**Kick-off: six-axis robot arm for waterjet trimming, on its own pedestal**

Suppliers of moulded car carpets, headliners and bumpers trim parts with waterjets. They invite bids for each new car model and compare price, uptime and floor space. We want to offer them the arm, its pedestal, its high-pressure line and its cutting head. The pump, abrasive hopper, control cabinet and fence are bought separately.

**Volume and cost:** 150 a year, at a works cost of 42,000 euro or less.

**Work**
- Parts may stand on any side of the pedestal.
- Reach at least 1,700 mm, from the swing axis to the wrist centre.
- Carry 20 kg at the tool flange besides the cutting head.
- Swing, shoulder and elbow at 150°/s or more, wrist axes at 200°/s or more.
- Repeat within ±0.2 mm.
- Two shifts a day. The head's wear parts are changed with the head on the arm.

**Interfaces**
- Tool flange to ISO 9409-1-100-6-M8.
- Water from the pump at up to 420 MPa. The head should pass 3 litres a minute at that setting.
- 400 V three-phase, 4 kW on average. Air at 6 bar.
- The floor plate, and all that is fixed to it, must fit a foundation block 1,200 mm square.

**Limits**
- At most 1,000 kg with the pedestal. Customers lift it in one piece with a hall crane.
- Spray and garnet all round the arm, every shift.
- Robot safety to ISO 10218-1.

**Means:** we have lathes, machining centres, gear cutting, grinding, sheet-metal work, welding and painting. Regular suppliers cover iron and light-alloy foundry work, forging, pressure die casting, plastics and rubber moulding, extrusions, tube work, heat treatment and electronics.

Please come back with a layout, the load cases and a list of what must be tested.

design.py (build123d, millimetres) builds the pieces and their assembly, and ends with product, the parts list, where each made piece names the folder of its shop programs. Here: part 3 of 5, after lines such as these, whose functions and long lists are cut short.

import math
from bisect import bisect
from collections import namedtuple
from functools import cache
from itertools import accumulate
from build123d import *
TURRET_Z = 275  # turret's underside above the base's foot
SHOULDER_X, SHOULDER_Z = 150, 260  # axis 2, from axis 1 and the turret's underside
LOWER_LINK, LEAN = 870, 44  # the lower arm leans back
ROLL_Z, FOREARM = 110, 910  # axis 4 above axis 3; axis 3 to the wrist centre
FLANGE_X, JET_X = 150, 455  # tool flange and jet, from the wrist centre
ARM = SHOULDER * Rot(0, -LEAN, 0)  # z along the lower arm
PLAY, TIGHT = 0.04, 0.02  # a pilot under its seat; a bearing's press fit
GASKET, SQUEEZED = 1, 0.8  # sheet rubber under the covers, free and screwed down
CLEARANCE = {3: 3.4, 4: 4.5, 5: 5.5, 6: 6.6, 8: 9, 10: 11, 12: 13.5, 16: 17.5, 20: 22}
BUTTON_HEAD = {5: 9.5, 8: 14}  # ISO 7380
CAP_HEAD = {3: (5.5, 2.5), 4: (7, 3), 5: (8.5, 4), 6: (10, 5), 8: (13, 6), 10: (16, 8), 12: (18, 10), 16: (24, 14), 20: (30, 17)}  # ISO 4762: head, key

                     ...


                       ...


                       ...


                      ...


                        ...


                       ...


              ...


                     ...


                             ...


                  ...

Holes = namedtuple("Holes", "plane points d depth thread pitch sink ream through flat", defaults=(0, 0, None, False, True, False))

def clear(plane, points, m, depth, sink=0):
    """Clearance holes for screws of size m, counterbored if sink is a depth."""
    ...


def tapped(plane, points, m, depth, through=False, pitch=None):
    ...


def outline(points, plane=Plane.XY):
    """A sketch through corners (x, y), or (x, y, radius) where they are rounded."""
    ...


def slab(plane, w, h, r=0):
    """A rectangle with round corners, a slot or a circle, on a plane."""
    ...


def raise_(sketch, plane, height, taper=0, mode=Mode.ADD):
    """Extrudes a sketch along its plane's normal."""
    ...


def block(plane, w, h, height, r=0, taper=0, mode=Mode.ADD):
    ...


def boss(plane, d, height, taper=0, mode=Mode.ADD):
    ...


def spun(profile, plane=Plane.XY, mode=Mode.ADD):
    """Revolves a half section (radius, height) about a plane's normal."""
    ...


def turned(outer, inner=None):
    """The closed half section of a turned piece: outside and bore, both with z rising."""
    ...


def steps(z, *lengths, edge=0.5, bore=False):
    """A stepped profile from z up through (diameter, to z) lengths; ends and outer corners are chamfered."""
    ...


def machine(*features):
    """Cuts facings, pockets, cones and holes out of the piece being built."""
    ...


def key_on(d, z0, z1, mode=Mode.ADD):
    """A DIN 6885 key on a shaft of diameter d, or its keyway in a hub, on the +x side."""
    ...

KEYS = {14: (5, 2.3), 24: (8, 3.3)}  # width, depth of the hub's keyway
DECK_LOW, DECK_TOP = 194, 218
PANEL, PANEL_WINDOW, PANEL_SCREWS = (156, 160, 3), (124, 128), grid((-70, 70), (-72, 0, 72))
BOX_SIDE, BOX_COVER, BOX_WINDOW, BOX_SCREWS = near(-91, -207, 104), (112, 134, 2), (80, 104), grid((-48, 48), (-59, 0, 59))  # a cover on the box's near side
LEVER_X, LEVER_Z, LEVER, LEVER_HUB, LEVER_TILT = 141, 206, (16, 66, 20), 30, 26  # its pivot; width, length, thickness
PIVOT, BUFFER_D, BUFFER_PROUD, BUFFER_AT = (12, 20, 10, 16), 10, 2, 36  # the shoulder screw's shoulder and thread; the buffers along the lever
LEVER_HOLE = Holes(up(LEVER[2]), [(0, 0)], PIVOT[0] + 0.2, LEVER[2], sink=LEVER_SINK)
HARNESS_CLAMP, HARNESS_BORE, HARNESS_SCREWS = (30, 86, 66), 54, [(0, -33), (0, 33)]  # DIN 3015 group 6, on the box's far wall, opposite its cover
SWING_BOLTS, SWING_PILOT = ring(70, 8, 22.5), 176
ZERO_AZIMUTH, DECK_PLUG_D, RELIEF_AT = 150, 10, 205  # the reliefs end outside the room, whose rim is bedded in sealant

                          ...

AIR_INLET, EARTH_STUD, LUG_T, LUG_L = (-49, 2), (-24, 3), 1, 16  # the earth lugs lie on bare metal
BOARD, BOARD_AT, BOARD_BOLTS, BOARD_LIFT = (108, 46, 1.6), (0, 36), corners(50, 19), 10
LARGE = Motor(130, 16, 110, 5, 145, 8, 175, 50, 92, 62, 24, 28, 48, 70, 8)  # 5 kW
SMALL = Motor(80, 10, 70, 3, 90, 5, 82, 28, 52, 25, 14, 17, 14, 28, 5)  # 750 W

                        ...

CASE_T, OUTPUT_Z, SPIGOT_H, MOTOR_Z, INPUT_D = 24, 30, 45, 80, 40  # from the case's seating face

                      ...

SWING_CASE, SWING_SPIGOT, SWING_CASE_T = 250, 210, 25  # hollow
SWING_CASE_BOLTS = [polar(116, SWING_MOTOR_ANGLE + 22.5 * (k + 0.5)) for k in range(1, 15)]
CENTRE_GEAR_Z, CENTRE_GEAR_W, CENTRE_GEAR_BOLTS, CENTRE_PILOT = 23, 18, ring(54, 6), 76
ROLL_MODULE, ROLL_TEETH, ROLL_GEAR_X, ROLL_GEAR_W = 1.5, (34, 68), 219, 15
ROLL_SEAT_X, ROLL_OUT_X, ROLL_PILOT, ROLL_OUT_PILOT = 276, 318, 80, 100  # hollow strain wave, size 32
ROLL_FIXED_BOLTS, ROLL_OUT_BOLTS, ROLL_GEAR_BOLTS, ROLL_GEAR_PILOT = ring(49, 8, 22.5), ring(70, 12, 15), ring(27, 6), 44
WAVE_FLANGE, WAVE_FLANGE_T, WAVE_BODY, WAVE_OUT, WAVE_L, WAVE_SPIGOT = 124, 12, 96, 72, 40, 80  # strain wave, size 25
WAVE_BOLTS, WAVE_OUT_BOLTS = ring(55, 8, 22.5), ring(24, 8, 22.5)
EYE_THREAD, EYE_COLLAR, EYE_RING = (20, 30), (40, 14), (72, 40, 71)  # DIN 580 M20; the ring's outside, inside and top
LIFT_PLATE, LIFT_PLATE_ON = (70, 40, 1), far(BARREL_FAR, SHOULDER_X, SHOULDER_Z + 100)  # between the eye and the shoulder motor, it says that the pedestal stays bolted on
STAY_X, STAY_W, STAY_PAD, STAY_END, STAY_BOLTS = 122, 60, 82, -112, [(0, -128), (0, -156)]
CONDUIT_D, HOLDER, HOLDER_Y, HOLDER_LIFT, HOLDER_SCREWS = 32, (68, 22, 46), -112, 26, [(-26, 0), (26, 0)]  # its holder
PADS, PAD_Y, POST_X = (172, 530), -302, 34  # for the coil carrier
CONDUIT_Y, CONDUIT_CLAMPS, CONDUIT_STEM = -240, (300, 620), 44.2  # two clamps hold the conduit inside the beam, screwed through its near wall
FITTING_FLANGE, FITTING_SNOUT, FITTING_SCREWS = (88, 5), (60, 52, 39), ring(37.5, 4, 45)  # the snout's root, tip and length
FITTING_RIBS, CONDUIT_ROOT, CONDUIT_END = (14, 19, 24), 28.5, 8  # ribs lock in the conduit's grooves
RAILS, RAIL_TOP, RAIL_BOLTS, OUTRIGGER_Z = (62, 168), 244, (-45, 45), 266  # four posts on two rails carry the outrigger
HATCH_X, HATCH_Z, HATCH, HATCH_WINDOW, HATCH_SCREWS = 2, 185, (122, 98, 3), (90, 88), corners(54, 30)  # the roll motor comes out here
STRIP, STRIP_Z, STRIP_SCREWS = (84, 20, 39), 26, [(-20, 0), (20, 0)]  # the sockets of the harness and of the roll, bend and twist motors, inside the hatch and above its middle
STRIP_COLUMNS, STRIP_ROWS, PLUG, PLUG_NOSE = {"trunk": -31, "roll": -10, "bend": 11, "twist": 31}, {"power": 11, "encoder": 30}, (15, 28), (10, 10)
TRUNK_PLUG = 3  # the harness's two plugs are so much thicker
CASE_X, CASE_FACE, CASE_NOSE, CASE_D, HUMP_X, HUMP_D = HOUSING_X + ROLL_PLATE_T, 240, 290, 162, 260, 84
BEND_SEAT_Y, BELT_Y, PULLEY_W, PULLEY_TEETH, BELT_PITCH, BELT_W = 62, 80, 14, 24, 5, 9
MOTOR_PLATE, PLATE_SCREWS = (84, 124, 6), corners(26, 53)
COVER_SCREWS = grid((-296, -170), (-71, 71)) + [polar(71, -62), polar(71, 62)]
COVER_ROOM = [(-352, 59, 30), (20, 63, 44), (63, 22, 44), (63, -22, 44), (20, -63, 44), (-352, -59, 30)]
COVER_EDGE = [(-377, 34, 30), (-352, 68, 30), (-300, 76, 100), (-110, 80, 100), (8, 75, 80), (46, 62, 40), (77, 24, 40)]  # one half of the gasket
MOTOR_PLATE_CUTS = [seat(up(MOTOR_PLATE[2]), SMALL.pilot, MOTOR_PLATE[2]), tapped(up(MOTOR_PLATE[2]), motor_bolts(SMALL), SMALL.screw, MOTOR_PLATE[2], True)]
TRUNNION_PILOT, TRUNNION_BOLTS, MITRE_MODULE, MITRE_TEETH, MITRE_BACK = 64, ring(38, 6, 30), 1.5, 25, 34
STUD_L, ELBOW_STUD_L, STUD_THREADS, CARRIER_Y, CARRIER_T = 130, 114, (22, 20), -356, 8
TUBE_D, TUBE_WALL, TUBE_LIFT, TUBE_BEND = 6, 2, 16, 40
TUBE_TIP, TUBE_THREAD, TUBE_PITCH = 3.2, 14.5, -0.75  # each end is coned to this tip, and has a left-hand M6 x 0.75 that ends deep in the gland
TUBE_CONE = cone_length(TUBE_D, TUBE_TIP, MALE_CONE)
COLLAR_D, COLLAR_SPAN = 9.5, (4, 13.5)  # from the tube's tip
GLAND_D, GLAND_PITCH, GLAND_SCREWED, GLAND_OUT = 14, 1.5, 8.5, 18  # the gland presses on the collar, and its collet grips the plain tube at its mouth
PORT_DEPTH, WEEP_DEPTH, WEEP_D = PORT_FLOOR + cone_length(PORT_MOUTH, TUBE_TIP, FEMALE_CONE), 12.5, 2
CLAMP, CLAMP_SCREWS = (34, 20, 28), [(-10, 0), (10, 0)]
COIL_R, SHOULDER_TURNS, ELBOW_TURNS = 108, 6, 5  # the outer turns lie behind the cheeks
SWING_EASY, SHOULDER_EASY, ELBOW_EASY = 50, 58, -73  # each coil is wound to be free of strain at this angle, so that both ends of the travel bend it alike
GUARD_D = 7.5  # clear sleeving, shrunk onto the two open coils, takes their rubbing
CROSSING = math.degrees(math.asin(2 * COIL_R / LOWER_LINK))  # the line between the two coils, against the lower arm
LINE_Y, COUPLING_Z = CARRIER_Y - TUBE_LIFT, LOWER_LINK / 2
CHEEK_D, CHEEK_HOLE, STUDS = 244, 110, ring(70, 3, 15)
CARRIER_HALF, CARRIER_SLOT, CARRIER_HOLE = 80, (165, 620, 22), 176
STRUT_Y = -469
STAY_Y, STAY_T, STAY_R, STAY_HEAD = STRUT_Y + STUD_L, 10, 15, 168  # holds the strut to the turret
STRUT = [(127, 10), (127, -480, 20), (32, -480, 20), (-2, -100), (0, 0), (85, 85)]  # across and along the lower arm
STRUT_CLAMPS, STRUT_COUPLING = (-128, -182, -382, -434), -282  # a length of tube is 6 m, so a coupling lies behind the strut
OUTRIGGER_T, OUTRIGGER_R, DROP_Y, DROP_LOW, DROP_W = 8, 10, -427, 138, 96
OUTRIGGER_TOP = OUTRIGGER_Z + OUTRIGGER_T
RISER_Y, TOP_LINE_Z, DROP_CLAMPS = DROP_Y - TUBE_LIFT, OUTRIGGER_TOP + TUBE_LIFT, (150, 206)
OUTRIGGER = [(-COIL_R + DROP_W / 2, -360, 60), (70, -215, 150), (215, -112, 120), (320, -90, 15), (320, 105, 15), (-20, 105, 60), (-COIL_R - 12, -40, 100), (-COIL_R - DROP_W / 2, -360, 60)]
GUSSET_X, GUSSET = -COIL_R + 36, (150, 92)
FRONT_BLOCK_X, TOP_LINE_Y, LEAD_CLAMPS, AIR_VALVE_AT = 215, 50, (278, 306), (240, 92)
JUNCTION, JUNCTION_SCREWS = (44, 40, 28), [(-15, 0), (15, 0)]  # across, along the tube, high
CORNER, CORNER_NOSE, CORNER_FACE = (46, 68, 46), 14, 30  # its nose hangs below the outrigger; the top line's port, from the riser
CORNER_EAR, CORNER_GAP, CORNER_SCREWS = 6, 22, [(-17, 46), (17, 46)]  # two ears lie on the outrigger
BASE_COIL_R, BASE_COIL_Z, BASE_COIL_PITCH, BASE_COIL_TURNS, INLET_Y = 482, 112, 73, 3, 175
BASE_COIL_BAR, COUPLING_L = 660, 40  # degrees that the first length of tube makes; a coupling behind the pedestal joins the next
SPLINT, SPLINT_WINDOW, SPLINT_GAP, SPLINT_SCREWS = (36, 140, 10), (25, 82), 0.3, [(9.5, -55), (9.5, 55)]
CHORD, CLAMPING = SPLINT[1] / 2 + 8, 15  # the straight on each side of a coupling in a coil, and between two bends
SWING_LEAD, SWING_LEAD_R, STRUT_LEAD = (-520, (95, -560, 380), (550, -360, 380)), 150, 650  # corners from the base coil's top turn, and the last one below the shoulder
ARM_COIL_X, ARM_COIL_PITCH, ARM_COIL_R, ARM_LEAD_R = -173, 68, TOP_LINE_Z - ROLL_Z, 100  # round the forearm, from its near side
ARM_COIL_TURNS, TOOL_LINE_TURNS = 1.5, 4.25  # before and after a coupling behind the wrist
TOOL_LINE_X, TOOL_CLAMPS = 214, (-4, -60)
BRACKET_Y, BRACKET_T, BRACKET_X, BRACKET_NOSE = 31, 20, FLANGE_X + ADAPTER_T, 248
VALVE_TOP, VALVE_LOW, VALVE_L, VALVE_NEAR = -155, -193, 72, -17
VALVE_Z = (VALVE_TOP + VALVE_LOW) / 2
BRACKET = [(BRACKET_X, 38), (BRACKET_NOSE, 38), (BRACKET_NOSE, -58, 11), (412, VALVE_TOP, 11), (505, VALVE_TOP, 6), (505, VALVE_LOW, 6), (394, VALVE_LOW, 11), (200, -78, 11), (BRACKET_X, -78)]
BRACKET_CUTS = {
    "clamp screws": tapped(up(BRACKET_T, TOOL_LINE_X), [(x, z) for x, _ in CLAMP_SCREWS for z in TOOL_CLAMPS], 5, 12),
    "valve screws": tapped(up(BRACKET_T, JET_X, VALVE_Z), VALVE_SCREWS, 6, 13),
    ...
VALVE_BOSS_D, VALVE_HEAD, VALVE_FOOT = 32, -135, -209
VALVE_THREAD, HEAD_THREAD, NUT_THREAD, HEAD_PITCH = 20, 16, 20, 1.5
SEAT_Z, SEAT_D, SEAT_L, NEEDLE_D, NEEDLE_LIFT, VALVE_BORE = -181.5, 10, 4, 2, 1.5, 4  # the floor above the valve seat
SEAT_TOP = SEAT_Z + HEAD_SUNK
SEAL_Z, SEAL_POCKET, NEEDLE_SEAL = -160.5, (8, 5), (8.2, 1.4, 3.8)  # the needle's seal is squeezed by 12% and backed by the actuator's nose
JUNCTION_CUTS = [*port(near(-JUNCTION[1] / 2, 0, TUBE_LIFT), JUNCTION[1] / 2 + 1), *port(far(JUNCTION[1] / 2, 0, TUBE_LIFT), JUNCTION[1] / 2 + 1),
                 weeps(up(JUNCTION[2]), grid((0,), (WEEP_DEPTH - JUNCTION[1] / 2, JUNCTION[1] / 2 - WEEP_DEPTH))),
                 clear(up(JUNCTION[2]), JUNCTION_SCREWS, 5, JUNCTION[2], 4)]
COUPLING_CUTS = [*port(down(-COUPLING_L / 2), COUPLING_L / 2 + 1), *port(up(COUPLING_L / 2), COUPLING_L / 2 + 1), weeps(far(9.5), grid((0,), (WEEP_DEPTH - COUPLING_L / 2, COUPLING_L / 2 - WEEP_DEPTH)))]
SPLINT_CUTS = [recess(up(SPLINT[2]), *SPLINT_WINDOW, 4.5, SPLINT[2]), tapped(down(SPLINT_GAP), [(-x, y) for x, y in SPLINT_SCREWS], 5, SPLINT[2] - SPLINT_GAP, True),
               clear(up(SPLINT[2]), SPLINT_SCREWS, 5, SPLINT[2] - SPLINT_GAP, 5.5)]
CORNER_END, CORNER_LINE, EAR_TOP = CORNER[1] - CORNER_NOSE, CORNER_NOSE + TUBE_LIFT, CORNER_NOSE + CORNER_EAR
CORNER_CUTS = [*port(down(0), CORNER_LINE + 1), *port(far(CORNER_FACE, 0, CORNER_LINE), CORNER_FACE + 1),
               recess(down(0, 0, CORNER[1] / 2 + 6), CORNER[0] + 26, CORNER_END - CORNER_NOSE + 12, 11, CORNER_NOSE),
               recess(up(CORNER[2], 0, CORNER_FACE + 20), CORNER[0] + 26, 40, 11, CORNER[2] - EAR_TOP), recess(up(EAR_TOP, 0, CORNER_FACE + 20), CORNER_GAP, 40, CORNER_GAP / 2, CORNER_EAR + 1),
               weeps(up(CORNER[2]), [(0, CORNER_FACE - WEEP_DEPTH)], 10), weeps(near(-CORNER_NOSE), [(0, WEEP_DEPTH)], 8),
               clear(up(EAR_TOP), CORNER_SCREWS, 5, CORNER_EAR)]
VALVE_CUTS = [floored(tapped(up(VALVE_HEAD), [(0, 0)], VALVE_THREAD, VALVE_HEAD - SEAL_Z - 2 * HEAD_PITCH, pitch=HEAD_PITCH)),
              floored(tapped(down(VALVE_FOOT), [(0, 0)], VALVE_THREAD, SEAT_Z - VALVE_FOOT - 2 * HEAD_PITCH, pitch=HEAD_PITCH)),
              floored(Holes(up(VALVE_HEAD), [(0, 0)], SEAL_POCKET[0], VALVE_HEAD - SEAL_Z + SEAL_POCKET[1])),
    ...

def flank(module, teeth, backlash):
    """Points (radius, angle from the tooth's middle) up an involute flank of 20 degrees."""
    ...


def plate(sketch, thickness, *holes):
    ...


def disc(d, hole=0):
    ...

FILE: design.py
def lever_blank():
    with BuildSketch() as sketch:
        Circle(LEVER_HUB / 2)
        RectangleRounded(*LEVER[:2], 2, align=(Align.CENTER, Align.MIN))
        fillet(sketch.vertices().filter_by(lambda v: 0.01 < v.Y < LEVER_HUB), 11)
    return sketch.sketch


def make_stop_lever(): return plate(lever_blank(), LEVER[2], LEVER_HOLE)


def make_wrist_motor_plate():
    with BuildSketch() as sketch:
        RectangleRounded(*MOTOR_PLATE[:2], 6)
        with Locations(*PLATE_SCREWS):
            SlotOverall(16, CLEARANCE[5], mode=Mode.SUBTRACT)  # slid in, the belt passes the pulleys' flanges; slid out, it is tensioned
    return plate(sketch.sketch, MOTOR_PLATE[2], *MOTOR_PLATE_CUTS)


def gasket(outer, inner, screws, m):
    with BuildSketch() as sketch:
        add(outer)
        add(inner, mode=Mode.SUBTRACT)
    return plate(sketch.sketch, GASKET, clear(up(GASKET), screws, m, GASKET))


def make_panel_gasket(): return gasket(slab(Plane.XY, *PANEL[:2], 6), slab(Plane.XY, *PANEL_WINDOW, 11), PANEL_SCREWS, 5)
def make_box_gasket(): return gasket(slab(Plane.XY, *BOX_COVER[:2], 8), slab(Plane.XY, *BOX_WINDOW, 11), BOX_SCREWS, 5)
def make_hatch_gasket(): return gasket(slab(Plane.XY, *HATCH[:2], 8), slab(Plane.XY, *HATCH_WINDOW, 4), HATCH_SCREWS, 5)
def make_cover_gasket(): return gasket(outline(COVER_EDGE + [(x, -y, r) for x, y, r in COVER_EDGE[::-1]]), outline(COVER_ROOM), COVER_SCREWS, 4)


def lean(point, angle=LEAN):
    """A point given across and along the lower arm, in upright coordinates."""
    upright = Vector(*point[:2]).rotate(Axis.Z, angle)
    return (upright.X, upright.Y, *point[2:])


CARRIER_POSTS = grid((-POST_X, POST_X), PADS)
CARRIER_HOLES = [clear(up(CARRIER_T, 0, LOWER_LINK), [lean(p, -LEAN) for p in STUDS], 12, CARRIER_T),
                 clear(up(CARRIER_T), CARRIER_POSTS, 8, CARRIER_T),
                 tapped(up(CARRIER_T, 0, COUPLING_Z), [lean(p, CROSSING) for p in JUNCTION_SCREWS], 5, CARRIER_T, True)]


def make_coil_carrier():
    start, end, half = CARRIER_SLOT
    with BuildSketch() as sketch:
        with Locations((0, 0), (0, LOWER_LINK)):
            Circle(CHEEK_D / 2 - 2)
        Rectangle(2 * CARRIER_HALF, LOWER_LINK, align=(Align.CENTER, Align.MIN))
        fillet(sketch.vertices().filter_by(lambda v: abs(abs(v.X) - CARRIER_HALF) < 0.01), 40)
        Circle(CARRIER_HOLE / 2, mode=Mode.SUBTRACT)
        for low, high in ((start, COUPLING_Z - 18), (COUPLING_Z + 18, end)):  # a bridge carries the coupling
            with Locations((0, (low + high) / 2)):
                RectangleRounded(2 * half, high - low, 16, mode=Mode.SUBTRACT)
    return plate(sketch.sketch, CARRIER_T, *CARRIER_HOLES)


def make_coil_cheek():
    return plate(disc(CHEEK_D, CHEEK_HOLE), CARRIER_T, clear(up(CARRIER_T), STUDS, 12, CARRIER_T))


STRUT_HOLES = [clear(up(CARRIER_T), STUDS, 12, CARRIER_T),
               tapped(up(CARRIER_T), [lean((COIL_R + x, z)) for z in STRUT_CLAMPS for x, _ in CLAMP_SCREWS], 5, CARRIER_T, True)]


def make_coil_strut():
    with BuildSketch() as sketch:
        Circle(CHEEK_D / 2)
        add(outline([lean(p) for p in STRUT]))
        Circle(CHEEK_HOLE / 2, mode=Mode.SUBTRACT)
    return plate(sketch.sketch, CARRIER_T, *STRUT_HOLES)


def folded(flat_part, leg, width, thickness, radius):
    """A plate on z = 0 whose edge at y = 0, so wide about x = 0, is bent up square. The leg is drawn in x and height."""
    with BuildPart() as piece:
        raise_(flat_part, Plane.XY, thickness)
        revolve(slab(near(0, 0, thickness / 2), width, thickness), Axis((0, 0, thickness + radius), (-1, 0, 0)), 90)
        upright = near(-radius, 0, thickness + radius)
        raise_(upright * leg, upright, thickness)
    return piece.part


STAY_BEND_Y = STAY_Y + STAY_T + STAY_R
STAY_AXIS = (SHOULDER_X - STAY_X, SHOULDER_Z - STAY_PAD - STAY_T - STAY_R)  # in the leg


def stay_blank():
    """The stay's foot, and its leg with the head that takes the studs."""
    with BuildSketch() as foot:
        add(outline([(-STAY_W / 2, 0), (STAY_W / 2, 0), (STAY_W / 2, STAY_END - STAY_BEND_Y, 8), (-STAY_W / 2, STAY_END - STAY_BEND_Y, 8)]))
        with Locations(*[(x, y - STAY_BEND_Y) for x, y in STAY_BOLTS]):
            Circle(CLEARANCE[10] / 2, mode=Mode.SUBTRACT)
    with BuildSketch() as leg:
        add(outline([(-STAY_W / 2, 0), (STAY_W / 2, 0), (STAY_W / 2, 40), (STAY_AXIS[0] + 40, STAY_AXIS[1]), (STAY_AXIS[0] - 50, STAY_AXIS[1]), (-STAY_W / 2, 40)]))
        with Locations(STAY_AXIS):
            Circle(STAY_HEAD / 2 + 6)
            with Locations(*STUDS):
                Circle(CLEARANCE[12] / 2, mode=Mode.SUBTRACT)
    return foot.sketch, leg.sketch


def make_coil_stay():
    return folded(*stay_blank(), STAY_W, STAY_T, STAY_R)


DROP_BEND_Y = DROP_Y + OUTRIGGER_T + OUTRIGGER_R

OUTRIGGER_AT = Pos(-COIL_R, DROP_BEND_Y, OUTRIGGER_TOP) * Rot(0, 180, 0)  # it is bent upside down
def on_outrigger(x, y, *radius): return (-COIL_R - x, y - DROP_BEND_Y, *radius)
AIR_VALVE_SCREWS = [(AIR_VALVE_AT[0] + x, AIR_VALVE_AT[1]) for x in (-34, 34)]
OUTRIGGER_HOLES = [
    tapped(down(0), [(u, -v) for u, v in (on_outrigger(*p) for p in [(-COIL_R + x, RISER_Y + y) for x, y in CORNER_SCREWS] + [(x, TOP_LINE_Y + y) for x in LEAD_CLAMPS for y, _ in CLAMP_SCREWS]
                                          + [(FRONT_BLOCK_X, TOP_LINE_Y + y) for y, _ in JUNCTION_SCREWS] + AIR_VALVE_SCREWS)], 5, OUTRIGGER_T, True),
    tapped(near(-OUTRIGGER_R - OUTRIGGER_T), [(x, OUTRIGGER_TOP - z) for x, _ in CLAMP_SCREWS for z in DROP_CLAMPS], 5, OUTRIGGER_T, True)]


def outrigger_blank():
    with BuildSketch() as top:
        add(outline([(DROP_W / 2, 0), (-DROP_W / 2, 0), *[on_outrigger(*p) for p in OUTRIGGER]]))
        with Locations(*[on_outrigger(*p) for p in grid(RAILS, RAIL_BOLTS)]):
            Circle(CLEARANCE[8] / 2, mode=Mode.SUBTRACT)
    length = OUTRIGGER_TOP - DROP_LOW - OUTRIGGER_T - OUTRIGGER_R
    return top.sketch, outline([(-DROP_W / 2, 0), (DROP_W / 2, 0), (DROP_W / 2, length, 8), (-DROP_W / 2, length, 8)])


def make_outrigger():
    with BuildPart() as piece:
        add(folded(*outrigger_blank(), DROP_W, OUTRIGGER_T, OUTRIGGER_R))
        machine(*OUTRIGGER_HOLES)
    return piece.part


def make_gusset():
    long, high = GUSSET
    return plate(outline([(14, 0), (long, 0), (long, -12), (12, -high), (0, -high), (0, -14)]), OUTRIGGER_T)


# ================================================================ milled pieces
def make_tool_bracket(): return plate(outline(BRACKET), BRACKET_T, *BRACKET_CUTS.values())


def make_valve_body():
    with BuildPart() as piece:
        block(up(VALVE_LOW, 0, (VALVE_NEAR + BRACKET_Y) / 2), VALVE_L, BRACKET_Y - VALVE_NEAR, VALVE_TOP - VALVE_LOW, 3)
        boss(up(VALVE_FOOT), VALVE_BOSS_D, VALVE_HEAD - VALVE_FOOT)
        machine(*VALVE_CUTS)
    return piece.part


SPLINT_BLANK = slab(up(SPLINT_GAP), *SPLINT[:2], 12)


def make_coupling_splint():
    with BuildPart() as half:
        raise_(SPLINT_BLANK, Plane.XY, SPLINT[2] - SPLINT_GAP)
        boss(far(-SPLINT[1]), TUBE_D, 2 * SPLINT[1], mode=Mode.SUBTRACT)
        machine(*SPLINT_CUTS)
    return half.part


def make_junction_block(): return plate(slab(Plane.XY, *JUNCTION[:2], 3), JUNCTION[2], *JUNCTION_CUTS)
def make_corner_block(): return plate(slab(up(0, 0, CORNER_END - CORNER[1] / 2), *CORNER[:2], 3), CORNER[2], *CORNER_CUTS)


# ================================================================ high-pressure tube
Run = namedtuple("Run", "start heading toward moves")  # moves: ("FEED", mm), ("TURN", degrees), ("BEND", degrees, radius, pitch, degrees more when free)
PORT_TIP, COUPLING_TIP = JUNCTION[1] / 2 - PORT_DEPTH, COUPLING_L / 2 - PORT_DEPTH  # a tube's end from the middle of a block, and of a coupling
CROSS_RUN = math.sqrt((LOWER_LINK / 2) ** 2 - COIL_R ** 2)


def bend(angle, radius=TUBE_BEND, rise=0, free=0):
    return "BEND", angle, radius, 360 * rise / angle, free


def centre_line(run):
    """The edges that a bender's moves give, with the end point, the heading and the side of the last bend."""
    at, heading, toward, edges = Vector(run.start), Vector(run.heading), Vector(run.toward), []
    for move, size, *arc in run.moves:
        if move == "FEED":
            edges.append(Edge.make_line(at, at + heading * size))
        elif move == "TURN":
            toward = toward.rotate(Axis((0, 0, 0), heading), size)
        else:
            (radius, pitch, _), normal = arc, heading.cross(toward)
            centre, count = at + toward * radius, math.ceil(size / 180)
            def point(angle): return centre - toward.rotate(Axis((0, 0, 0), normal), angle) * radius + normal * (pitch * angle / 360)
            def tangent(angle): return (heading.rotate(Axis((0, 0, 0), normal), angle) + normal * (pitch / (2 * math.pi * radius)) * (0 < angle < size)).normalized()
            if pitch:  # the pitch eases in and out over 4 degrees
                marks = [0, *(4 + (size - 8) * k / count for k in range(count + 1)), size]
                for a, b in zip(marks, marks[1:]):
                    n = math.ceil((b - a) / 15)
                    ends, ways = [point(a + (b - a) * i / n) for i in range(n + 1)], [tangent(angle) * (radius * math.radians(b - a) / n) for angle in (a, b)]
                    edges.append(Edge.make_spline(ends, ways, parameters=list(range(n + 1)), scale=False))
            else:
                edges.append(Edge.make_three_point_arc(point(0), point(size / 2), point(size)))
            heading, toward = (v.rotate(Axis((0, 0, 0), normal), size) for v in (heading, toward))
        at = edges[-1] @ 1
    return edges, at, heading, toward


def lead_angle(radius, run):
    """How far short of a place a coil ends, so that a straight and a tight bend turn into its chord there, a given run before it."""
    return math.degrees(math.atan2(CLAMPING, radius - TUBE_BEND) + math.asin(run / math.hypot(CLAMPING, radius - TUBE_BEND)))


def to_coupling(radius):
    return [("FEED", CLAMPING), bend(lead_angle(radius, CHORD)), ("FEED", CHORD - COUPLING_TIP)]


def coupled(run, radius, moves):
    """The run that goes on round a coil beyond the coupling at another's end."""
    _, end, heading, toward = centre_line(run)
    return Run(tuple(end + heading * 2 * COUPLING_TIP), tuple(heading), tuple(toward), to_coupling(radius)[::-1] + moves)


def via(points, toward, radius):
    """Moves along straight legs through points, with a bend at each corner."""
    legs, moves, toward, used = [Vector(b) - Vector(a) for a, b in zip(points, points[1:])], [], Vector(toward), 0
    for leg, onward in zip(legs, legs[1:]):
        angle, normal = leg.get_angle(onward), leg.cross(onward)
        back = radius * math.tan(math.radians(angle / 2))
        moves += [("FEED", leg.length - used - back), ("TURN", toward.get_signed_angle(normal.cross(leg), leg)), bend(angle, radius)]
        toward, used = normal.cross(onward), back
    return moves + [("FEED", legs[-1].length - used)]


def on_strut(along): return (ARM * Pos(COIL_R, STRUT_Y + TUBE_LIFT, along)).position


BASE_LEAD, ARM_LEAD, TOOL_LEAD = lead_angle(BASE_COIL_R, CHORD), lead_angle(ARM_COIL_R, CHORD), lead_angle(ARM_COIL_R, TUBE_BEND)
BASE_RISE, BASE_COIL_TOP, ARM_RISE = BASE_COIL_PITCH * BASE_COIL_BAR / 360, BASE_COIL_Z + BASE_COIL_PITCH * BASE_COIL_TURNS, ARM_COIL_PITCH * ARM_COIL_TURNS
BASE_EASY = round(SWING_EASY * BASE_COIL_BAR / (360 * BASE_COIL_TURNS))
TOOL_LINE_TOP = (ARM_COIL_R - TUBE_BEND) * math.cos(math.radians(TOOL_LEAD)) + CLAMPING * math.sin(math.radians(TOOL_LEAD))
RUNS = {"Base coil": Run((-BASE_COIL_R, INLET_Y, BASE_COIL_Z), (0, -1, 0), (1, 0, 0), [("FEED", INLET_Y), bend(BASE_COIL_BAR - BASE_LEAD, BASE_COIL_R, BASE_RISE, BASE_EASY), *to_coupling(BASE_COIL_R)])}
RUNS |= {  # in the order of the flow
    "Swing coil": coupled(RUNS["Base coil"], BASE_COIL_R, [
        bend(360 * BASE_COIL_TURNS - BASE_COIL_BAR - BASE_LEAD, BASE_COIL_R, BASE_COIL_TOP - BASE_COIL_Z - BASE_RISE, SWING_EASY - BASE_EASY),
        *via([(-BASE_COIL_R, 0, BASE_COIL_TOP), (-BASE_COIL_R, SWING_LEAD[0], BASE_COIL_TOP), *SWING_LEAD[1:], on_strut(-STRUT_LEAD), on_strut(STRUT_COUPLING - COUPLING_TIP)], (1, 0, 0), SWING_LEAD_R)]),
    "Shoulder coil": Run((COIL_R, STRUT_Y + TUBE_LIFT, STRUT_COUPLING + COUPLING_TIP), (0, 0, 1), (-1, 0, 0), [
        ("FEED", -STRUT_COUPLING - COUPLING_TIP), bend(360 * SHOULDER_TURNS + CROSSING, COIL_R, STRUT_Y + TUBE_LIFT - LINE_Y, -SHOULDER_EASY), ("FEED", CROSS_RUN - PORT_TIP)]),
    "Elbow coil": Run((0, 0, PORT_TIP), (0, 0, 1), (1, 0, 0), [
        ("FEED", CROSS_RUN - PORT_TIP), bend(360 * ELBOW_TURNS + CROSSING + LEAN, COIL_R, RISER_Y - LINE_Y, ELBOW_EASY), ("FEED", OUTRIGGER_TOP - CORNER_NOSE + PORT_DEPTH)]),
    "Top line": Run((-COIL_R, RISER_Y + CORNER_FACE - PORT_DEPTH, TOP_LINE_Z), (0, 1, 0), (1, 0, 0), [
        ("FEED", TOP_LINE_Y - RISER_Y - CORNER_FACE + PORT_DEPTH - 150), bend(90, 150), ("FEED", FRONT_BLOCK_X - PORT_TIP + COIL_R - 150)]),
    "Forearm coil": Run((FRONT_BLOCK_X + PORT_TIP, TOP_LINE_Y, TOP_LINE_Z), (1, 0, 0), (0, -1, 0), [
        ("FEED", FOREARM + ARM_COIL_X - FRONT_BLOCK_X - PORT_TIP - ARM_LEAD_R), bend(90, ARM_LEAD_R), ("FEED", TOP_LINE_Y + ARM_COIL_R - ARM_LEAD_R - TUBE_BEND), ("TURN", 90), bend(90),
        ("FEED", ARM_COIL_R - TUBE_BEND), bend(360 * ARM_COIL_TURNS - ARM_LEAD, ARM_COIL_R, ARM_RISE), *to_coupling(ARM_COIL_R)]),
}
RUNS["Tool line"] = coupled(RUNS["Forearm coil"], ARM_COIL_R, [
    bend(360 * TOOL_LINE_TURNS - ARM_LEAD - TOOL_LEAD, ARM_COIL_R, TOOL_LINE_X - ARM_COIL_X - ARM_RISE), ("FEED", CLAMPING), bend(90 + TOOL_LEAD),
    ("FEED", TOOL_LINE_TOP - VALVE_Z - TUBE_BEND), ("TURN", 90), bend(90), ("FEED", JET_X - VALVE_L / 2 + PORT_DEPTH - TOOL_LINE_X - TUBE_BEND)])


@cache
def tips(name):
    """A plane on each end of a tube, facing into it."""
    run = RUNS[name]
    _, end, heading, toward = centre_line(run)
    return Plane(run.start, run.toward, run.heading), Plane(end, toward, -heading)


def bent_tube(name):
    with BuildPart() as tube:
        with BuildSketch(tips(name)[0]):
            Circle(TUBE_D / 2)
            Circle(TUBE_D / 2 - TUBE_WALL, mode=Mode.SUBTRACT)
        sweep(path=Wire(centre_line(RUNS[name])[0]), clean=False)
        beyond = (TUBE_D - TUBE_TIP) / 8
        waste = [(TUBE_TIP / 2 - beyond, -TUBE_CONE / 4), (TUBE_D, -TUBE_CONE / 4), (TUBE_D / 2 + beyond, 5 * TUBE_CONE / 4)]
        for tip in tips(name):
            revolve(outline(waste, Plane(tip.origin, tip.x_dir, -tip.y_dir)), Axis(tip.origin, tip.z_dir), clean=False, mode=Mode.SUBTRACT)
    return tube.part


GUARDED = {"Base coil": slice(1, -1), "Swing coil": slice(1, -1), "Forearm coil": slice(1, -1), "Tool line": slice(1, -3)}  # the stretches between clamps and splints


def guard_line(name): return Wire(centre_line(RUNS[name])[0][GUARDED[name]])


def make_guard(name):
    path = guard_line(name)
    with BuildPart() as guard:
        with BuildSketch(Plane(path @ 0, z_dir=path % 0)):
            Circle(GUARD_D / 2)
            Circle((TUBE_D + PLAY) / 2, mode=Mode.SUBTRACT)
        sweep(path=path, clean=False)
    return guard.part


def make_base_coil(): return bent_tube("Base coil")
def make_swing_coil(): return bent_tube("Swing coil")
def make_shoulder_coil(): return bent_tube("Shoulder coil")
def make_elbow_coil(): return bent_tube("Elbow coil")
def make_top_line(): return bent_tube("Top line")
def make_forearm_coil(): return bent_tube("Forearm coil")
def make_tool_line(): return bent_tube("Tool line")


# ================================================================ bought parts
def hexagon(plane, across, height, mode=Mode.ADD):
    raise_(outline(ring(across / math.sqrt(3), 6), plane), plane, height, mode=mode)


def sleeve(d, bore, z0, z1):
    with BuildPart() as piece:
        spun([(bore / 2, z0), (d / 2, z0), (d / 2, z1), (bore / 2, z1)])
    return piece.part


def screw_size(name): return [int(n) for n in name.split()[1][1:].split("x")]


@cache
def make_screw(name):
    standard, (m, length) = name.split()[0], screw_size(name)
    r, tip = m / 2, min(0.12 * m, 0.6)
    with BuildPart() as screw:
        shank = [(0, -length), (r - tip, -length), (r, tip - length), (r, 0)]
        if standard == "ISO4026":
            spun([*shank, (0, 0)])
            hexagon(up(0), r, -r, Mode.SUBTRACT)
        elif standard == "ISO7380":
            spun([*shank, (BUTTON_HEAD[m] / 2, 0), (BUTTON_HEAD[m] / 2, 0.1 * m), (0.72 * m, 0.34 * m), (0.4 * m, 0.55 * m), (0, 0.55 * m)])
            hexagon(up(0.55 * m), 0.6 * m, -0.4 * m, Mode.SUBTRACT)
        else:
            head, key = CAP_HEAD[m]
            spun([*shank, (head / 2, 0), (head / 2, 0.9 * m), (head / 2 - 0.1 * m, m), (0, m)])
            hexagon(up(m), key, -0.55 * m, Mode.SUBTRACT)
    return screw.part


def make_nut(dome=False):
    with BuildPart() as nut:
        hexagon(up(0), 18, 9.6 if dome else 10.8)
        if dome:
            spun([(0, 5), (8.55, 5), (8.55, 24, 8.4), (0, 24)])
        boss(up(0), 12, 14.4, mode=Mode.SUBTRACT)
    return nut.part


def make_plain_nut(m, across, height):
    with BuildPart() as nut:
        hexagon(up(0), across, height)
        boss(up(0), m, height, mode=Mode.SUBTRACT)
    return nut.part


def make_earth_lug():
    with BuildPart() as lug:
        boss(up(0), 10, LUG_T)
        block(up(0, 0, -5), 5, 10, LUG_T)
        block(up(0, 0, 4 - LUG_L), 5, 8, 5, 1)
        boss(up(0), 5.3, LUG_T, mode=Mode.SUBTRACT)
    return lug.part


def make_grease_plug():
    with BuildPart() as plug:
        spun(turned(steps(-8, (8, 0), (12, 4))))
        hexagon(up(4), 4, -4, Mode.SUBTRACT)
    return plug.part


def make_dowel(d, length):
    with BuildPart() as pin:
        spun(turned(steps(0, (d, length), edge=0.8)))
    return pin.part


def make_standoff():
    with BuildPart() as post:
        hexagon(up(0), 5.5, BOARD_LIFT)
        boss(up(0), 3, BOARD_LIFT, mode=Mode.SUBTRACT)
    return post.part


def make_key(length):
    with BuildPart() as key:
        block(up(0), 5 - PLAY, length - PLAY, 5, (5 - PLAY) / 2)
    return key.part


def make_bearing_ring(size, outer):
    bore, d, width = size
    race = round(bore + 0.32 * (d - bore), 1)
    return sleeve(d, race + 0.06, 0, width) if outer else sleeve(race, bore, 0, width)


def make_seal(size):
    bore, d, width = size
    with BuildPart() as seal:
        spun([(d / 2 + 0.1, 0), (d / 2 + 0.1, width), (bore / 2 + 1, width), (bore / 2, 1.5), (bore / 2 + 1.2, 0.5), (bore / 2 + 2.2, width - 1.5), (d / 2 - 1.3, width - 1.5), (d / 2 - 1.3, 0)])
    return seal.part


def from_behind(leads): return {name: (x, -y, d) for name, (x, y, d) in leads.items()}


def make_insert(hole, leads, flange=3, length=10):
    """A split rubber insert that seals round each lead and grips it."""
    squeeze = min(0.03 * hole, 1.2)
    with BuildPart() as insert:
        spun(turned(steps(-length, (hole + 2 * squeeze, 0), *[(hole + 7, flange)] * (flange > 0))))
        machine(*[Holes(up(flange), [(x, y)], d, length + flange) for x, y, d in leads.values()])
    return insert.part


def make_cup_plug():
    with BuildPart() as cup:
        spun(turned(steps(-7, (DECK_PLUG_D + 0.09, -2), edge=0.3), [(0, -7), (0, -6), (DECK_PLUG_D / 2 - 0.8, -6), (DECK_PLUG_D / 2 - 0.8, -2)]))
    return cup.part


STRIP_HOLES = tapped(up(0), STRIP_SCREWS, 5, 9)
def strip_socket(motor, lead): return far(STRIP[1] / 2, STRIP_COLUMNS[motor], -STRIP_ROWS[lead])


def plug_nose(plane, lead, more=0, gap=0, mode=Mode.ADD):
    """Power plugs have their key in front and encoder plugs at the side, and a thinner nose."""
    d = PLUG_NOSE[0] - 2 * (lead == "encoder") + more + gap
    boss(plane, d, -PLUG_NOSE[1], mode=mode)
    block(Plane(plane.location * Rot(0, 0, 90 * (lead == "power")) * Pos(d / 2, 0)), 2, 2 + gap, -PLUG_NOSE[1], mode=mode)


def make_socket_strip():
    with BuildPart() as strip:
        block(up(0), *STRIP[:2], -STRIP[2], 2)
        for motor, lead in grid(STRIP_COLUMNS, STRIP_ROWS):
            plug_nose(strip_socket(motor, lead), lead, TRUNK_PLUG * (motor == "trunk"), 0.1, Mode.SUBTRACT)
        machine(STRIP_HOLES)
    return strip.part


def make_plug(lead, more=0):
    with BuildPart() as plug:
        spun(turned(steps(0, (PLUG[0] + more, 20), (PLUG[0] + more - 4, PLUG[1]), edge=1)))
        plug_nose(Plane.XY, lead, more)
    return plug.part


ANGLED_PLUG = (11, 10.5, 5)  # height; its outlet's reach and height
def motor_socket(lead): return down(-SMALL.stator - SMALL.brake, *polar(34, {"power": -22.5, "encoder": 22.5}[lead]))  # beside the encoder's cap


def plug_latch(plane, lead, gap=0, mode=Mode.ADD):
    """A bead round the nose, which clicks into a groove of the motor's socket."""
    boss(plane.offset(gap - 6), PLUG_NOSE[0] - 2 * (lead == "encoder") + 0.9 + gap, -1.5 - 2 * gap, mode=mode)


def make_angled_plug(lead):
    height, reach, outlet = ANGLED_PLUG
    with BuildPart() as plug:
        spun(turned(steps(0, (PLUG[0], height), edge=0.4)))
        boss(front(0, 0, outlet), 9, reach)
        plug_nose(Plane.XY, lead)
        plug_latch(Plane.XY, lead)
    return plug.part


def octagon(plane, across, height):
    raise_(outline(ring(across / 2 / math.cos(math.pi / 8), 8, 22.5), plane), plane, height)


def motor_holes(motor): return clear(down(-motor.flange), motor_bolts(motor), motor.screw, motor.flange)
def shaft_end(motor): return tapped(up(motor.length), [(0, 0)], motor.end_screw, 2.2 * motor.end_screw)
def motor_plugs(motor):
    """The tops of a 130 motor's power, brake and encoder plugs, as (x, z)."""
    side, cap, back = motor.square / 2, motor.cap_d / 2, -motor.stator - motor.brake
    return (side + (48 if motor is LARGE else 36), 18 - motor.stator), (side + 26, back + motor.brake / 2), (cap + 34, back - 16)


def make_motor(motor):
    """Frame with flange, pilot and power plug; the shaft points to +z."""
    side = motor.square
    with BuildPart() as frame:
        block(up(0), side, side, -motor.flange, side / 12)
        boss(up(0), pilot(motor.pilot), motor.pilot_h)
        octagon(up(-motor.flange), side - 2, motor.flange - motor.stator)
        for angle in range(0, 360, 90):
            for y in (-0.12 * side, 0.12 * side):
                block(Plane(Rot(0, 0, angle) * Pos(side / 2 - 1, y, -motor.flange - 8)), 4, 3, motor.flange + 16 - motor.stator, mode=Mode.SUBTRACT)
        if motor is not SMALL:
            x, z = motor_plugs(motor)[0]
            block(front(side / 2 - 4, 0, z), 40, 32, 20, 3)
            boss(front(side / 2 - 2, 0, z), 30, x - side / 2 + 2)
        boss(up(-motor.flange - 4), 0.86 * side, motor.flange + 4 - motor.stator, mode=Mode.SUBTRACT)
        boss(up(motor.pilot_h), motor.neck + 0.06, -motor.stator, mode=Mode.SUBTRACT)
        machine(motor_holes(motor))
    return frame.part


def make_stator(motor):
    return sleeve(0.86 * motor.square, 0.5 * motor.square + 1.6, 6 - motor.stator, -motor.flange - 10)


def make_rotor(motor):
    with BuildPart() as rotor:
        tail = -motor.stator - motor.brake - 10
        spun(turned(steps(tail, (motor.neck, 12 - motor.stator), (0.5 * motor.square, -motor.flange - 16), (motor.neck, motor.neck_l), (motor.shaft - 0.01, motor.length))))
        machine(shaft_end(motor))
        block(up(motor.neck_l + 1.5, motor.shaft / 2), 2 * KEYS[motor.shaft][1] - 0.6, KEYS[motor.shaft][0] - PLAY, motor.length - motor.neck_l - 3)
    return rotor.part


def make_brake(motor):
    with BuildPart() as brake:
        octagon(up(-motor.stator), motor.square - 4, -motor.brake)
        if motor is SMALL:  # its brake's cores share the power socket
            for lead in STRIP_ROWS:
                plug_nose(motor_socket(lead), lead, gap=0.1, mode=Mode.SUBTRACT)
                plug_latch(motor_socket(lead), lead, 0.1, Mode.SUBTRACT)
        else:
            boss(front(motor.square / 2 - 4, 0, -motor.stator - motor.brake / 2), 20, 30)
        boss(up(-motor.stator), motor.neck + 0.06, -motor.brake, mode=Mode.SUBTRACT)
    return brake.part


def make_encoder(motor):
    top, r = -motor.stator - motor.brake, motor.cap_d / 2
    with BuildPart() as cap:
        spun([(0, top - motor.cap), (r - 2, top - motor.cap, r / 4), (r, top), (0, top)])
        if motor is not SMALL:
            x, z = motor_plugs(motor)[2]
            boss(front(r - 8, 0, z), 18, x - r + 8)
        boss(up(top), motor.neck + 0.5, -11, mode=Mode.SUBTRACT)
    return cap.part


def race(d, middle, end, gap=0):
    """Lengths of a reducer's main bearing: a collar on the inner part that runs in a groove of the outer, with gap all round."""
    return (d + 2 * gap, middle - 4 - gap), (d + 6 + 2 * gap, middle + 4 + gap), (d + 2 * gap, end)


def case_holes(gear): return clear(up(CASE_T), case_bolts(gear), 8, CASE_T)._replace(sink=(14, 9))
def output_holes(gear): return tapped(up(OUTPUT_Z), gear.bolts, gear.bolt, round(1.6 * gear.bolt))


def make_cycloid_case(gear):
    with BuildPart() as case:
        spun(turned(steps(-SPIGOT_H, (pilot(gear.spigot), 0), (gear.flange, CASE_T), edge=1), steps(-SPIGOT_H, *race(pilot(gear.output), 8, CASE_T, 0.05), bore=True)))
        machine(case_holes(gear))
    return case.part


def make_cycloid_output(gear):
    with BuildPart() as carrier:
        spun([(INPUT_D / 2 + 0.05, 2 - SPIGOT_H), *steps(2 - SPIGOT_H, *race(pilot(gear.output), 8, OUTPUT_Z), edge=1), (10, OUTPUT_Z), (10, 15), (INPUT_D / 2 + 0.05, 15)])
        machine(output_holes(gear))
    return carrier.part


INPUT_HOLE = clear(up(14), [(0, 0)], LARGE.end_screw, 24, 12)


def make_cycloid_input():
    shoulder = LARGE.neck_l - MOTOR_Z
    with BuildPart() as gear:
        spun(turned(steps(-62, (INPUT_D, 14), edge=1.5)))
        boss(up(-62), LARGE.neck + 0.2, shoulder + 62, mode=Mode.SUBTRACT)
        boss(up(shoulder), LARGE.shaft, 24, mode=Mode.SUBTRACT)
        key_on(LARGE.shaft, -62, shoulder + 24, Mode.SUBTRACT)
        machine(INPUT_HOLE)
    return gear.part


SWING_LOW = DECK_TOP - TURRET_Z
SWING_CASE_HOLES = clear(down(-SWING_CASE_T), [(x, -y) for x, y in SWING_CASE_BOLTS], 10, SWING_CASE_T)
SWING_CARRIER_HOLES = tapped(down(SWING_LOW), SWING_BOLTS, 12, 25)
SWING_INPUT_HOLES = tapped(up(CENTRE_GEAR_Z), CENTRE_GEAR_BOLTS, 6, 8, True)


def make_swing_case():
    with BuildPart() as case:
        spun(turned(steps(SWING_LOW + 6, (200, -SWING_CASE_T), (SWING_CASE, 0), (pilot(SWING_SPIGOT), 13), edge=1), steps(SWING_LOW + 6, *race(pilot(SWING_PILOT), -14, 13, 0.05), bore=True)))
        machine(SWING_CASE_HOLES)
    return case.part


def make_swing_carrier():
    with BuildPart() as carrier:
        spun(turned(steps(SWING_LOW, *race(pilot(SWING_PILOT), -14, 13), edge=1), steps(SWING_LOW, (66, -11), (90.06, 13), bore=True)))
        machine(SWING_CARRIER_HOLES)
    return carrier.part


def make_swing_input():
    with BuildPart() as hub:
        spun(turned(steps(-10, (90, 15), (122, CENTRE_GEAR_Z), (CENTRE_PILOT - PLAY, CENTRE_GEAR_Z + 4)), steps(-10, (66, CENTRE_GEAR_Z + 4), bore=True)))
        machine(SWING_INPUT_HOLES)
    return hub.part


ROLL_HUB_X = ROLL_GEAR_X + ROLL_GEAR_W
ROLL_FIXED_HOLES = tapped(down(ROLL_SEAT_X), ROLL_FIXED_BOLTS, 6, 14)
ROLL_OUT_HOLES = clear(down(CASE_NOSE + 2), ROLL_OUT_BOLTS, 6, ROLL_OUT_X - CASE_NOSE - 2, 7)
ROLL_HUB_HOLES = tapped(down(ROLL_HUB_X), ROLL_GEAR_BOLTS, 4, 8, True)


def make_roll_spline():
    with BuildPart() as fixed:
        spun(turned(steps(ROLL_SEAT_X - 4, (ROLL_PILOT - PLAY, ROLL_SEAT_X), *race(116, CASE_NOSE + 10, ROLL_OUT_X - 10)), steps(ROLL_SEAT_X - 4, (45.06, ROLL_OUT_X - 10), bore=True)))
        machine(ROLL_FIXED_HOLES)
    return fixed.part


def make_roll_output():
    with BuildPart() as output:
        spun(turned(steps(CASE_NOSE + 2, (160, ROLL_OUT_X), (ROLL_OUT_PILOT - PLAY, ROLL_OUT_X + 3), edge=1), steps(CASE_NOSE + 2, *race(116, CASE_NOSE + 10, ROLL_OUT_X - 9.9, 0.03), (45.4, ROLL_OUT_X + 3), bore=True)))
        machine(ROLL_OUT_HOLES)
    return output.part


def make_roll_generator():
    with BuildPart() as generator:
        spun(turned(steps(ROLL_HUB_X - 3.5, (ROLL_GEAR_PILOT - PLAY, ROLL_HUB_X), (62, ROLL_HUB_X + 8), (45, ROLL_OUT_X - 2)), steps(ROLL_HUB_X - 3.5, (34, ROLL_OUT_X - 2), bore=True)))
        machine(ROLL_HUB_HOLES)
    return generator.part


WAVE_HOLES = clear(down(0), WAVE_BOLTS, 5, WAVE_FLANGE_T)
WAVE_OUT_HOLES = tapped(up(WAVE_L), WAVE_OUT_BOLTS, 6, 10.5)._replace(through=True)


def make_wave_case():
    with BuildPart() as case:
        spun(turned(steps(-3, (WAVE_SPIGOT - PLAY, 0), (WAVE_FLANGE, WAVE_FLANGE_T), (WAVE_BODY - PLAY, WAVE_L - 3)), steps(-3, (20.06, 13.9), *race(WAVE_OUT - PLAY, 25, WAVE_L - 3, 0.05), bore=True)))
        machine(WAVE_HOLES)
    return case.part


def make_wave_output():
    with BuildPart() as output:
        spun([(25, 14), *steps(14, *race(WAVE_OUT - PLAY, 25, WAVE_L)), (0, WAVE_L), (0, 26), (25, 26)])
        machine(WAVE_OUT_HOLES)
    return output.part


def make_wave_generator(shoulder, keyed):
    """With its input shaft, which has a shoulder so far behind the flange and a keyed end."""
    with BuildPart() as generator:
        spun(turned(steps(-shoulder - keyed, (SMALL.shaft - 0.01, -shoulder), (20, 15), (49.5, 25))))
        block(up(-shoulder - 1.5, SMALL.shaft / 2), 4, 5 - PLAY, 3 - keyed)
    return generator.part


PULLEY_R = PULLEY_TEETH * BELT_PITCH / 2 / math.pi - 0.57
PULLEY_SET = tapped(rear(-PULLEY_R - 1, 0, PULLEY_W / 2), [(0, 0)], 4, PULLEY_R - 5, True)
MITRE_SET = tapped(rear(-16, 0, MITRE_BACK - 6), [(0, 0)], 4, 10, True)


def make_pulley():
    with BuildPart() as pulley:
        spun(turned(steps(0, (44, 1.5), (2 * PULLEY_R, PULLEY_W - 1.5), (44, PULLEY_W), edge=0), steps(0, (SMALL.shaft, PULLEY_W), bore=True)))
        with BuildSketch(up(1.5)):
            with PolarLocations(PULLEY_R - 0.6, PULLEY_TEETH):
                Circle(1.55)
        extrude(amount=PULLEY_W - 3, mode=Mode.SUBTRACT)
        key_on(SMALL.shaft, 0, PULLEY_W, Mode.SUBTRACT)
        machine(PULLEY_SET)
    return pulley.part


def make_belt(centres):
    with BuildPart() as belt:
        with BuildSketch(up((PULLEY_W - BELT_W) / 2, -centres / 2)):
            SlotCenterToCenter(centres, 2 * PULLEY_R + 3.6)
            SlotCenterToCenter(centres, 2 * PULLEY_R, mode=Mode.SUBTRACT)
        extrude(amount=BELT_W)
    return belt.part


def make_mitre_gear():
    """Straight bevel gear with its apex at the origin; the teeth are those of the back cone's spur gear."""
    pitch, root2 = MITRE_MODULE * MITRE_TEETH / 2, math.sqrt(2)
    def on_cone(height, share=1): return share * (pitch + height / root2), share * (pitch - height / root2)
    side = [(on_cone(r - pitch * root2), angle * root2 * r / (on_cone(r - pitch * root2)[0] * root2)) for r, angle in flank(MITRE_MODULE, MITRE_TEETH * root2, 0.14)]
    rim = [(r / z, 360 * k / MITRE_TEETH + way * angle) for k in range(MITRE_TEETH) for way in (-1, 1) for (r, z), angle in side[::-way]]
    toe, dedendum = 0.72, -1.25 * MITRE_MODULE - 0.5
    with BuildPart() as gear:
        loft([outline([polar(slope * z, angle) for slope, angle in rim], up(z)) for z in (10, 23)], ruled=True)
        spun([(0, on_cone(dedendum, toe)[1]), on_cone(dedendum, toe), on_cone(MITRE_MODULE, toe), on_cone(MITRE_MODULE), on_cone(-4), (0, on_cone(-4)[1])], mode=Mode.INTERSECT)
        boss(up(20), 30, MITRE_BACK - 20)
        boss(up(0), SMALL.shaft, MITRE_BACK, mode=Mode.SUBTRACT)
        key_on(SMALL.shaft, 0, MITRE_BACK, Mode.SUBTRACT)
        machine(MITRE_SET)
    return gear.part

def make_eye_bolt():
    with BuildPart() as eye:
        outside, inside, top = EYE_RING
        spun(turned(steps(-EYE_THREAD[1], (EYE_THREAD[0], 0), EYE_COLLAR, edge=1.5)))
        with Locations((0, 0, top - outside / 2)):
            Torus((outside + inside) / 4, (outside - inside) / 4, rotation=(0, 90, 0))
    return eye.part


def make_lifting_plate(): return plate(slab(Plane.XY, *LIFT_PLATE[:2], 3), LIFT_PLATE[2])


def socket_holes(socket): return clear(up(3), socket_bolts(socket), socket.screw, 3)


def make_socket(size):
    with BuildPart() as socket:
        block(up(0), size.flange, size.flange, 3, 4)
        boss(up(-14), size.d, 33)
        boss(up(19), size.d - 5, -11, mode=Mode.SUBTRACT)
        block(up(8, 0, size.d / 2 - 3), 3, 3, 11)  # the polarising key
        machine(socket_holes(size))
    return socket.part


def make_clamp(cap):
    low, high = (TUBE_LIFT + 0.3, CLAMP[2]) if cap else (0, TUBE_LIFT - 0.3)
    with BuildPart() as half:
        block(up(low), *CLAMP[:2], high - low, 4)
        boss(far(-CLAMP[1], 0, TUBE_LIFT), TUBE_D, 2 * CLAMP[1], mode=Mode.SUBTRACT)
        machine(clear(up(high), CLAMP_SCREWS, 5, high - low))
    return half.part


def make_conduit_holder():
    with BuildPart() as holder:
        block(up(0), *HOLDER[:2], 6, 4)
        block(up(0), CONDUIT_D + 8, HOLDER[1], HOLDER_LIFT)
        boss(far(-HOLDER[1] / 2, 0, HOLDER_LIFT), CONDUIT_D + 8, HOLDER[1])
        boss(far(-HOLDER[1], 0, HOLDER_LIFT), CONDUIT_D, 2 * HOLDER[1], mode=Mode.SUBTRACT)
        machine(clear(up(6), HOLDER_SCREWS, 6, 6))
    return holder.part


HARNESS_HOLES = clear(up(HARNESS_CLAMP[2]), HARNESS_SCREWS, 6, HARNESS_CLAMP[2], 7)


def make_harness_clamp(cap):
    """One half; the screws close the gap between the two, and squeeze the insert."""
    width, length, height = HARNESS_CLAMP
    with BuildPart() as half:
        block(up((height / 2 + 0.5) * cap), width, length, height / 2 - 0.5, 5)
        boss(front(-width, 0, height / 2), HARNESS_BORE, 2 * width, mode=Mode.SUBTRACT)
        machine(HARNESS_HOLES)
    return half.part


STEM_HOLE = tapped(down(0), [(0, 0)], 8, 15)


def make_conduit_clamp():
    with BuildPart() as clamp:
        boss(up(0), 16, CONDUIT_STEM)
        boss(far(-HOLDER[1] / 2, 0, CONDUIT_STEM), CONDUIT_D + 8, HOLDER[1])
        boss(far(-HOLDER[1], 0, CONDUIT_STEM), CONDUIT_D, 2 * HOLDER[1], mode=Mode.SUBTRACT)
        machine(STEM_HOLE)
    return clamp.part


FITTING_HOLES = clear(up(FITTING_FLANGE[1]), FITTING_SCREWS, 5, FITTING_FLANGE[1])


def make_conduit_fitting():
    """One of two halves, which close round the conduit."""
    (flange, thick), (root, tip, length) = FITTING_FLANGE, FITTING_SNOUT
    ribs = [step for z in FITTING_RIBS for step in ((CONDUIT_D, z - 1), (CONDUIT_ROOT, z + 1))]
    with BuildPart() as half:
        spun(turned([(flange / 2, 0), (flange / 2, thick, 1), (root / 2, thick, 2), (tip / 2, length, 3)], steps(0, *ribs, (CONDUIT_D, length - 3), edge=0) + [(CONDUIT_D / 2 + 2, length)]))
        block(up(0, 0, flange / 2), flange, flange, length, mode=Mode.INTERSECT)
        machine(FITTING_HOLES)
    return half.part


def make_pivot_screw():
    shoulder, length, m, screwed = PIVOT
    with BuildPart() as screw:
        spun(turned(steps(-screwed, (m, 0), (shoulder, length), (18, length + 9), edge=0.3)))
        hexagon(up(length + 9), 6, -5, Mode.SUBTRACT)
    return screw.part


def make_drain_plug():
    with BuildPart() as plug:
        spun(turned(steps(-9, (10, -1))))
        hexagon(up(-1), 5, -4, Mode.SUBTRACT)
    return plug.part


def make_coupling():
    with BuildPart() as coupling:
        hexagon(up(-COUPLING_L / 2), 19, COUPLING_L)
        machine(*COUPLING_CUTS)
    return coupling.part


def make_gland():
    with BuildPart() as gland:
        boss(up(-GLAND_SCREWED), GLAND_D, GLAND_SCREWED + 2)
        hexagon(up(2), 16, 7)
        boss(up(9), 12, 2)
        hexagon(up(11), 14, GLAND_OUT - 11)  # the nut that closes the collet
        boss(up(-GLAND_SCREWED), TUBE_D, GLAND_SCREWED + GLAND_OUT, mode=Mode.SUBTRACT)
        boss(up(COLLAR_SPAN[1] - PORT_DEPTH), COLLAR_D + 0.2, -GLAND_SCREWED, mode=Mode.SUBTRACT)
    return gland.part


AIR_OUTLET = tapped(front(42, 17, 38), [(0, 0)], 10, 10, pitch=1)
AIR_VALVE_HOLES = clear(up(5), [(-34, 0), (34, 0)], 5, 5)


def make_air_valve():
    """Solenoid valve on a foot, with its filter regulator hanging beside the outrigger."""
    with BuildPart() as unit:
        block(up(0), 84, 20, 5, 3)
        block(up(0, 0, 8), 40, 34, 64, 3)
        block(up(2, 0, 38), 36, 40, 32, 3)
        block(up(-30, 0, 56), 42, 42, 66, 4)
        boss(up(-30, 0, 56), 36, -54)
        boss(AIR_OUTLET.plane, 16, -22)
        boss(front(20, 17, 56), 10, 14)
        machine(AIR_VALVE_HOLES, AIR_OUTLET)
    return unit.part


PISTON_Z, AIR_PORT_Z, ACTUATOR_TOP = VALVE_HEAD + 10, VALVE_HEAD + 9, -66  # the air enters under the piston


def make_actuator():
    with BuildPart() as case:
        nose = steps(SEAL_Z, (17.6, VALVE_HEAD - VALVE_THREAD), (VALVE_THREAD, VALVE_HEAD + 1), edge=0)
        spun([(NEEDLE_D / 2 + 0.02, SEAL_Z), *nose, (46, VALVE_HEAD + 1, 3), (46, -87), (53, -86, 3), (53, -72, 5),
              (22, -70), (20, ACTUATOR_TOP), (5, ACTUATOR_TOP), (5, -78), (2, -78), (2, PISTON_Z + 14 + NEEDLE_LIFT), (38, PISTON_Z + 14 + NEEDLE_LIFT), (38, PISTON_Z - 1), (NEEDLE_D / 2 + 0.02, PISTON_Z - 1)])
        boss(far(44, 0, AIR_PORT_Z), 10, 10)
        boss(far(30, 0, AIR_PORT_Z), 3, 24, mode=Mode.SUBTRACT)
    return case.part


def make_plunger():
    with BuildPart() as plunger:
        spun([(0, SEAT_TOP - 1), (0.2, SEAT_TOP - 1), (NEEDLE_D / 2, SEAT_TOP + 1), (NEEDLE_D / 2, PISTON_Z), (37.97, PISTON_Z), (37.97, PISTON_Z + 14), (0, PISTON_Z + 14)])
    return plunger.part


def make_air_fitting(threaded):
    with BuildPart() as fitting:
        boss(up(-threaded), 10, threaded)
        hexagon(up(0), 14, 8)
        boss(up(8), 11, 12)
        boss(up(-threaded), 4, threaded + 20, mode=Mode.SUBTRACT)
    return fitting.part
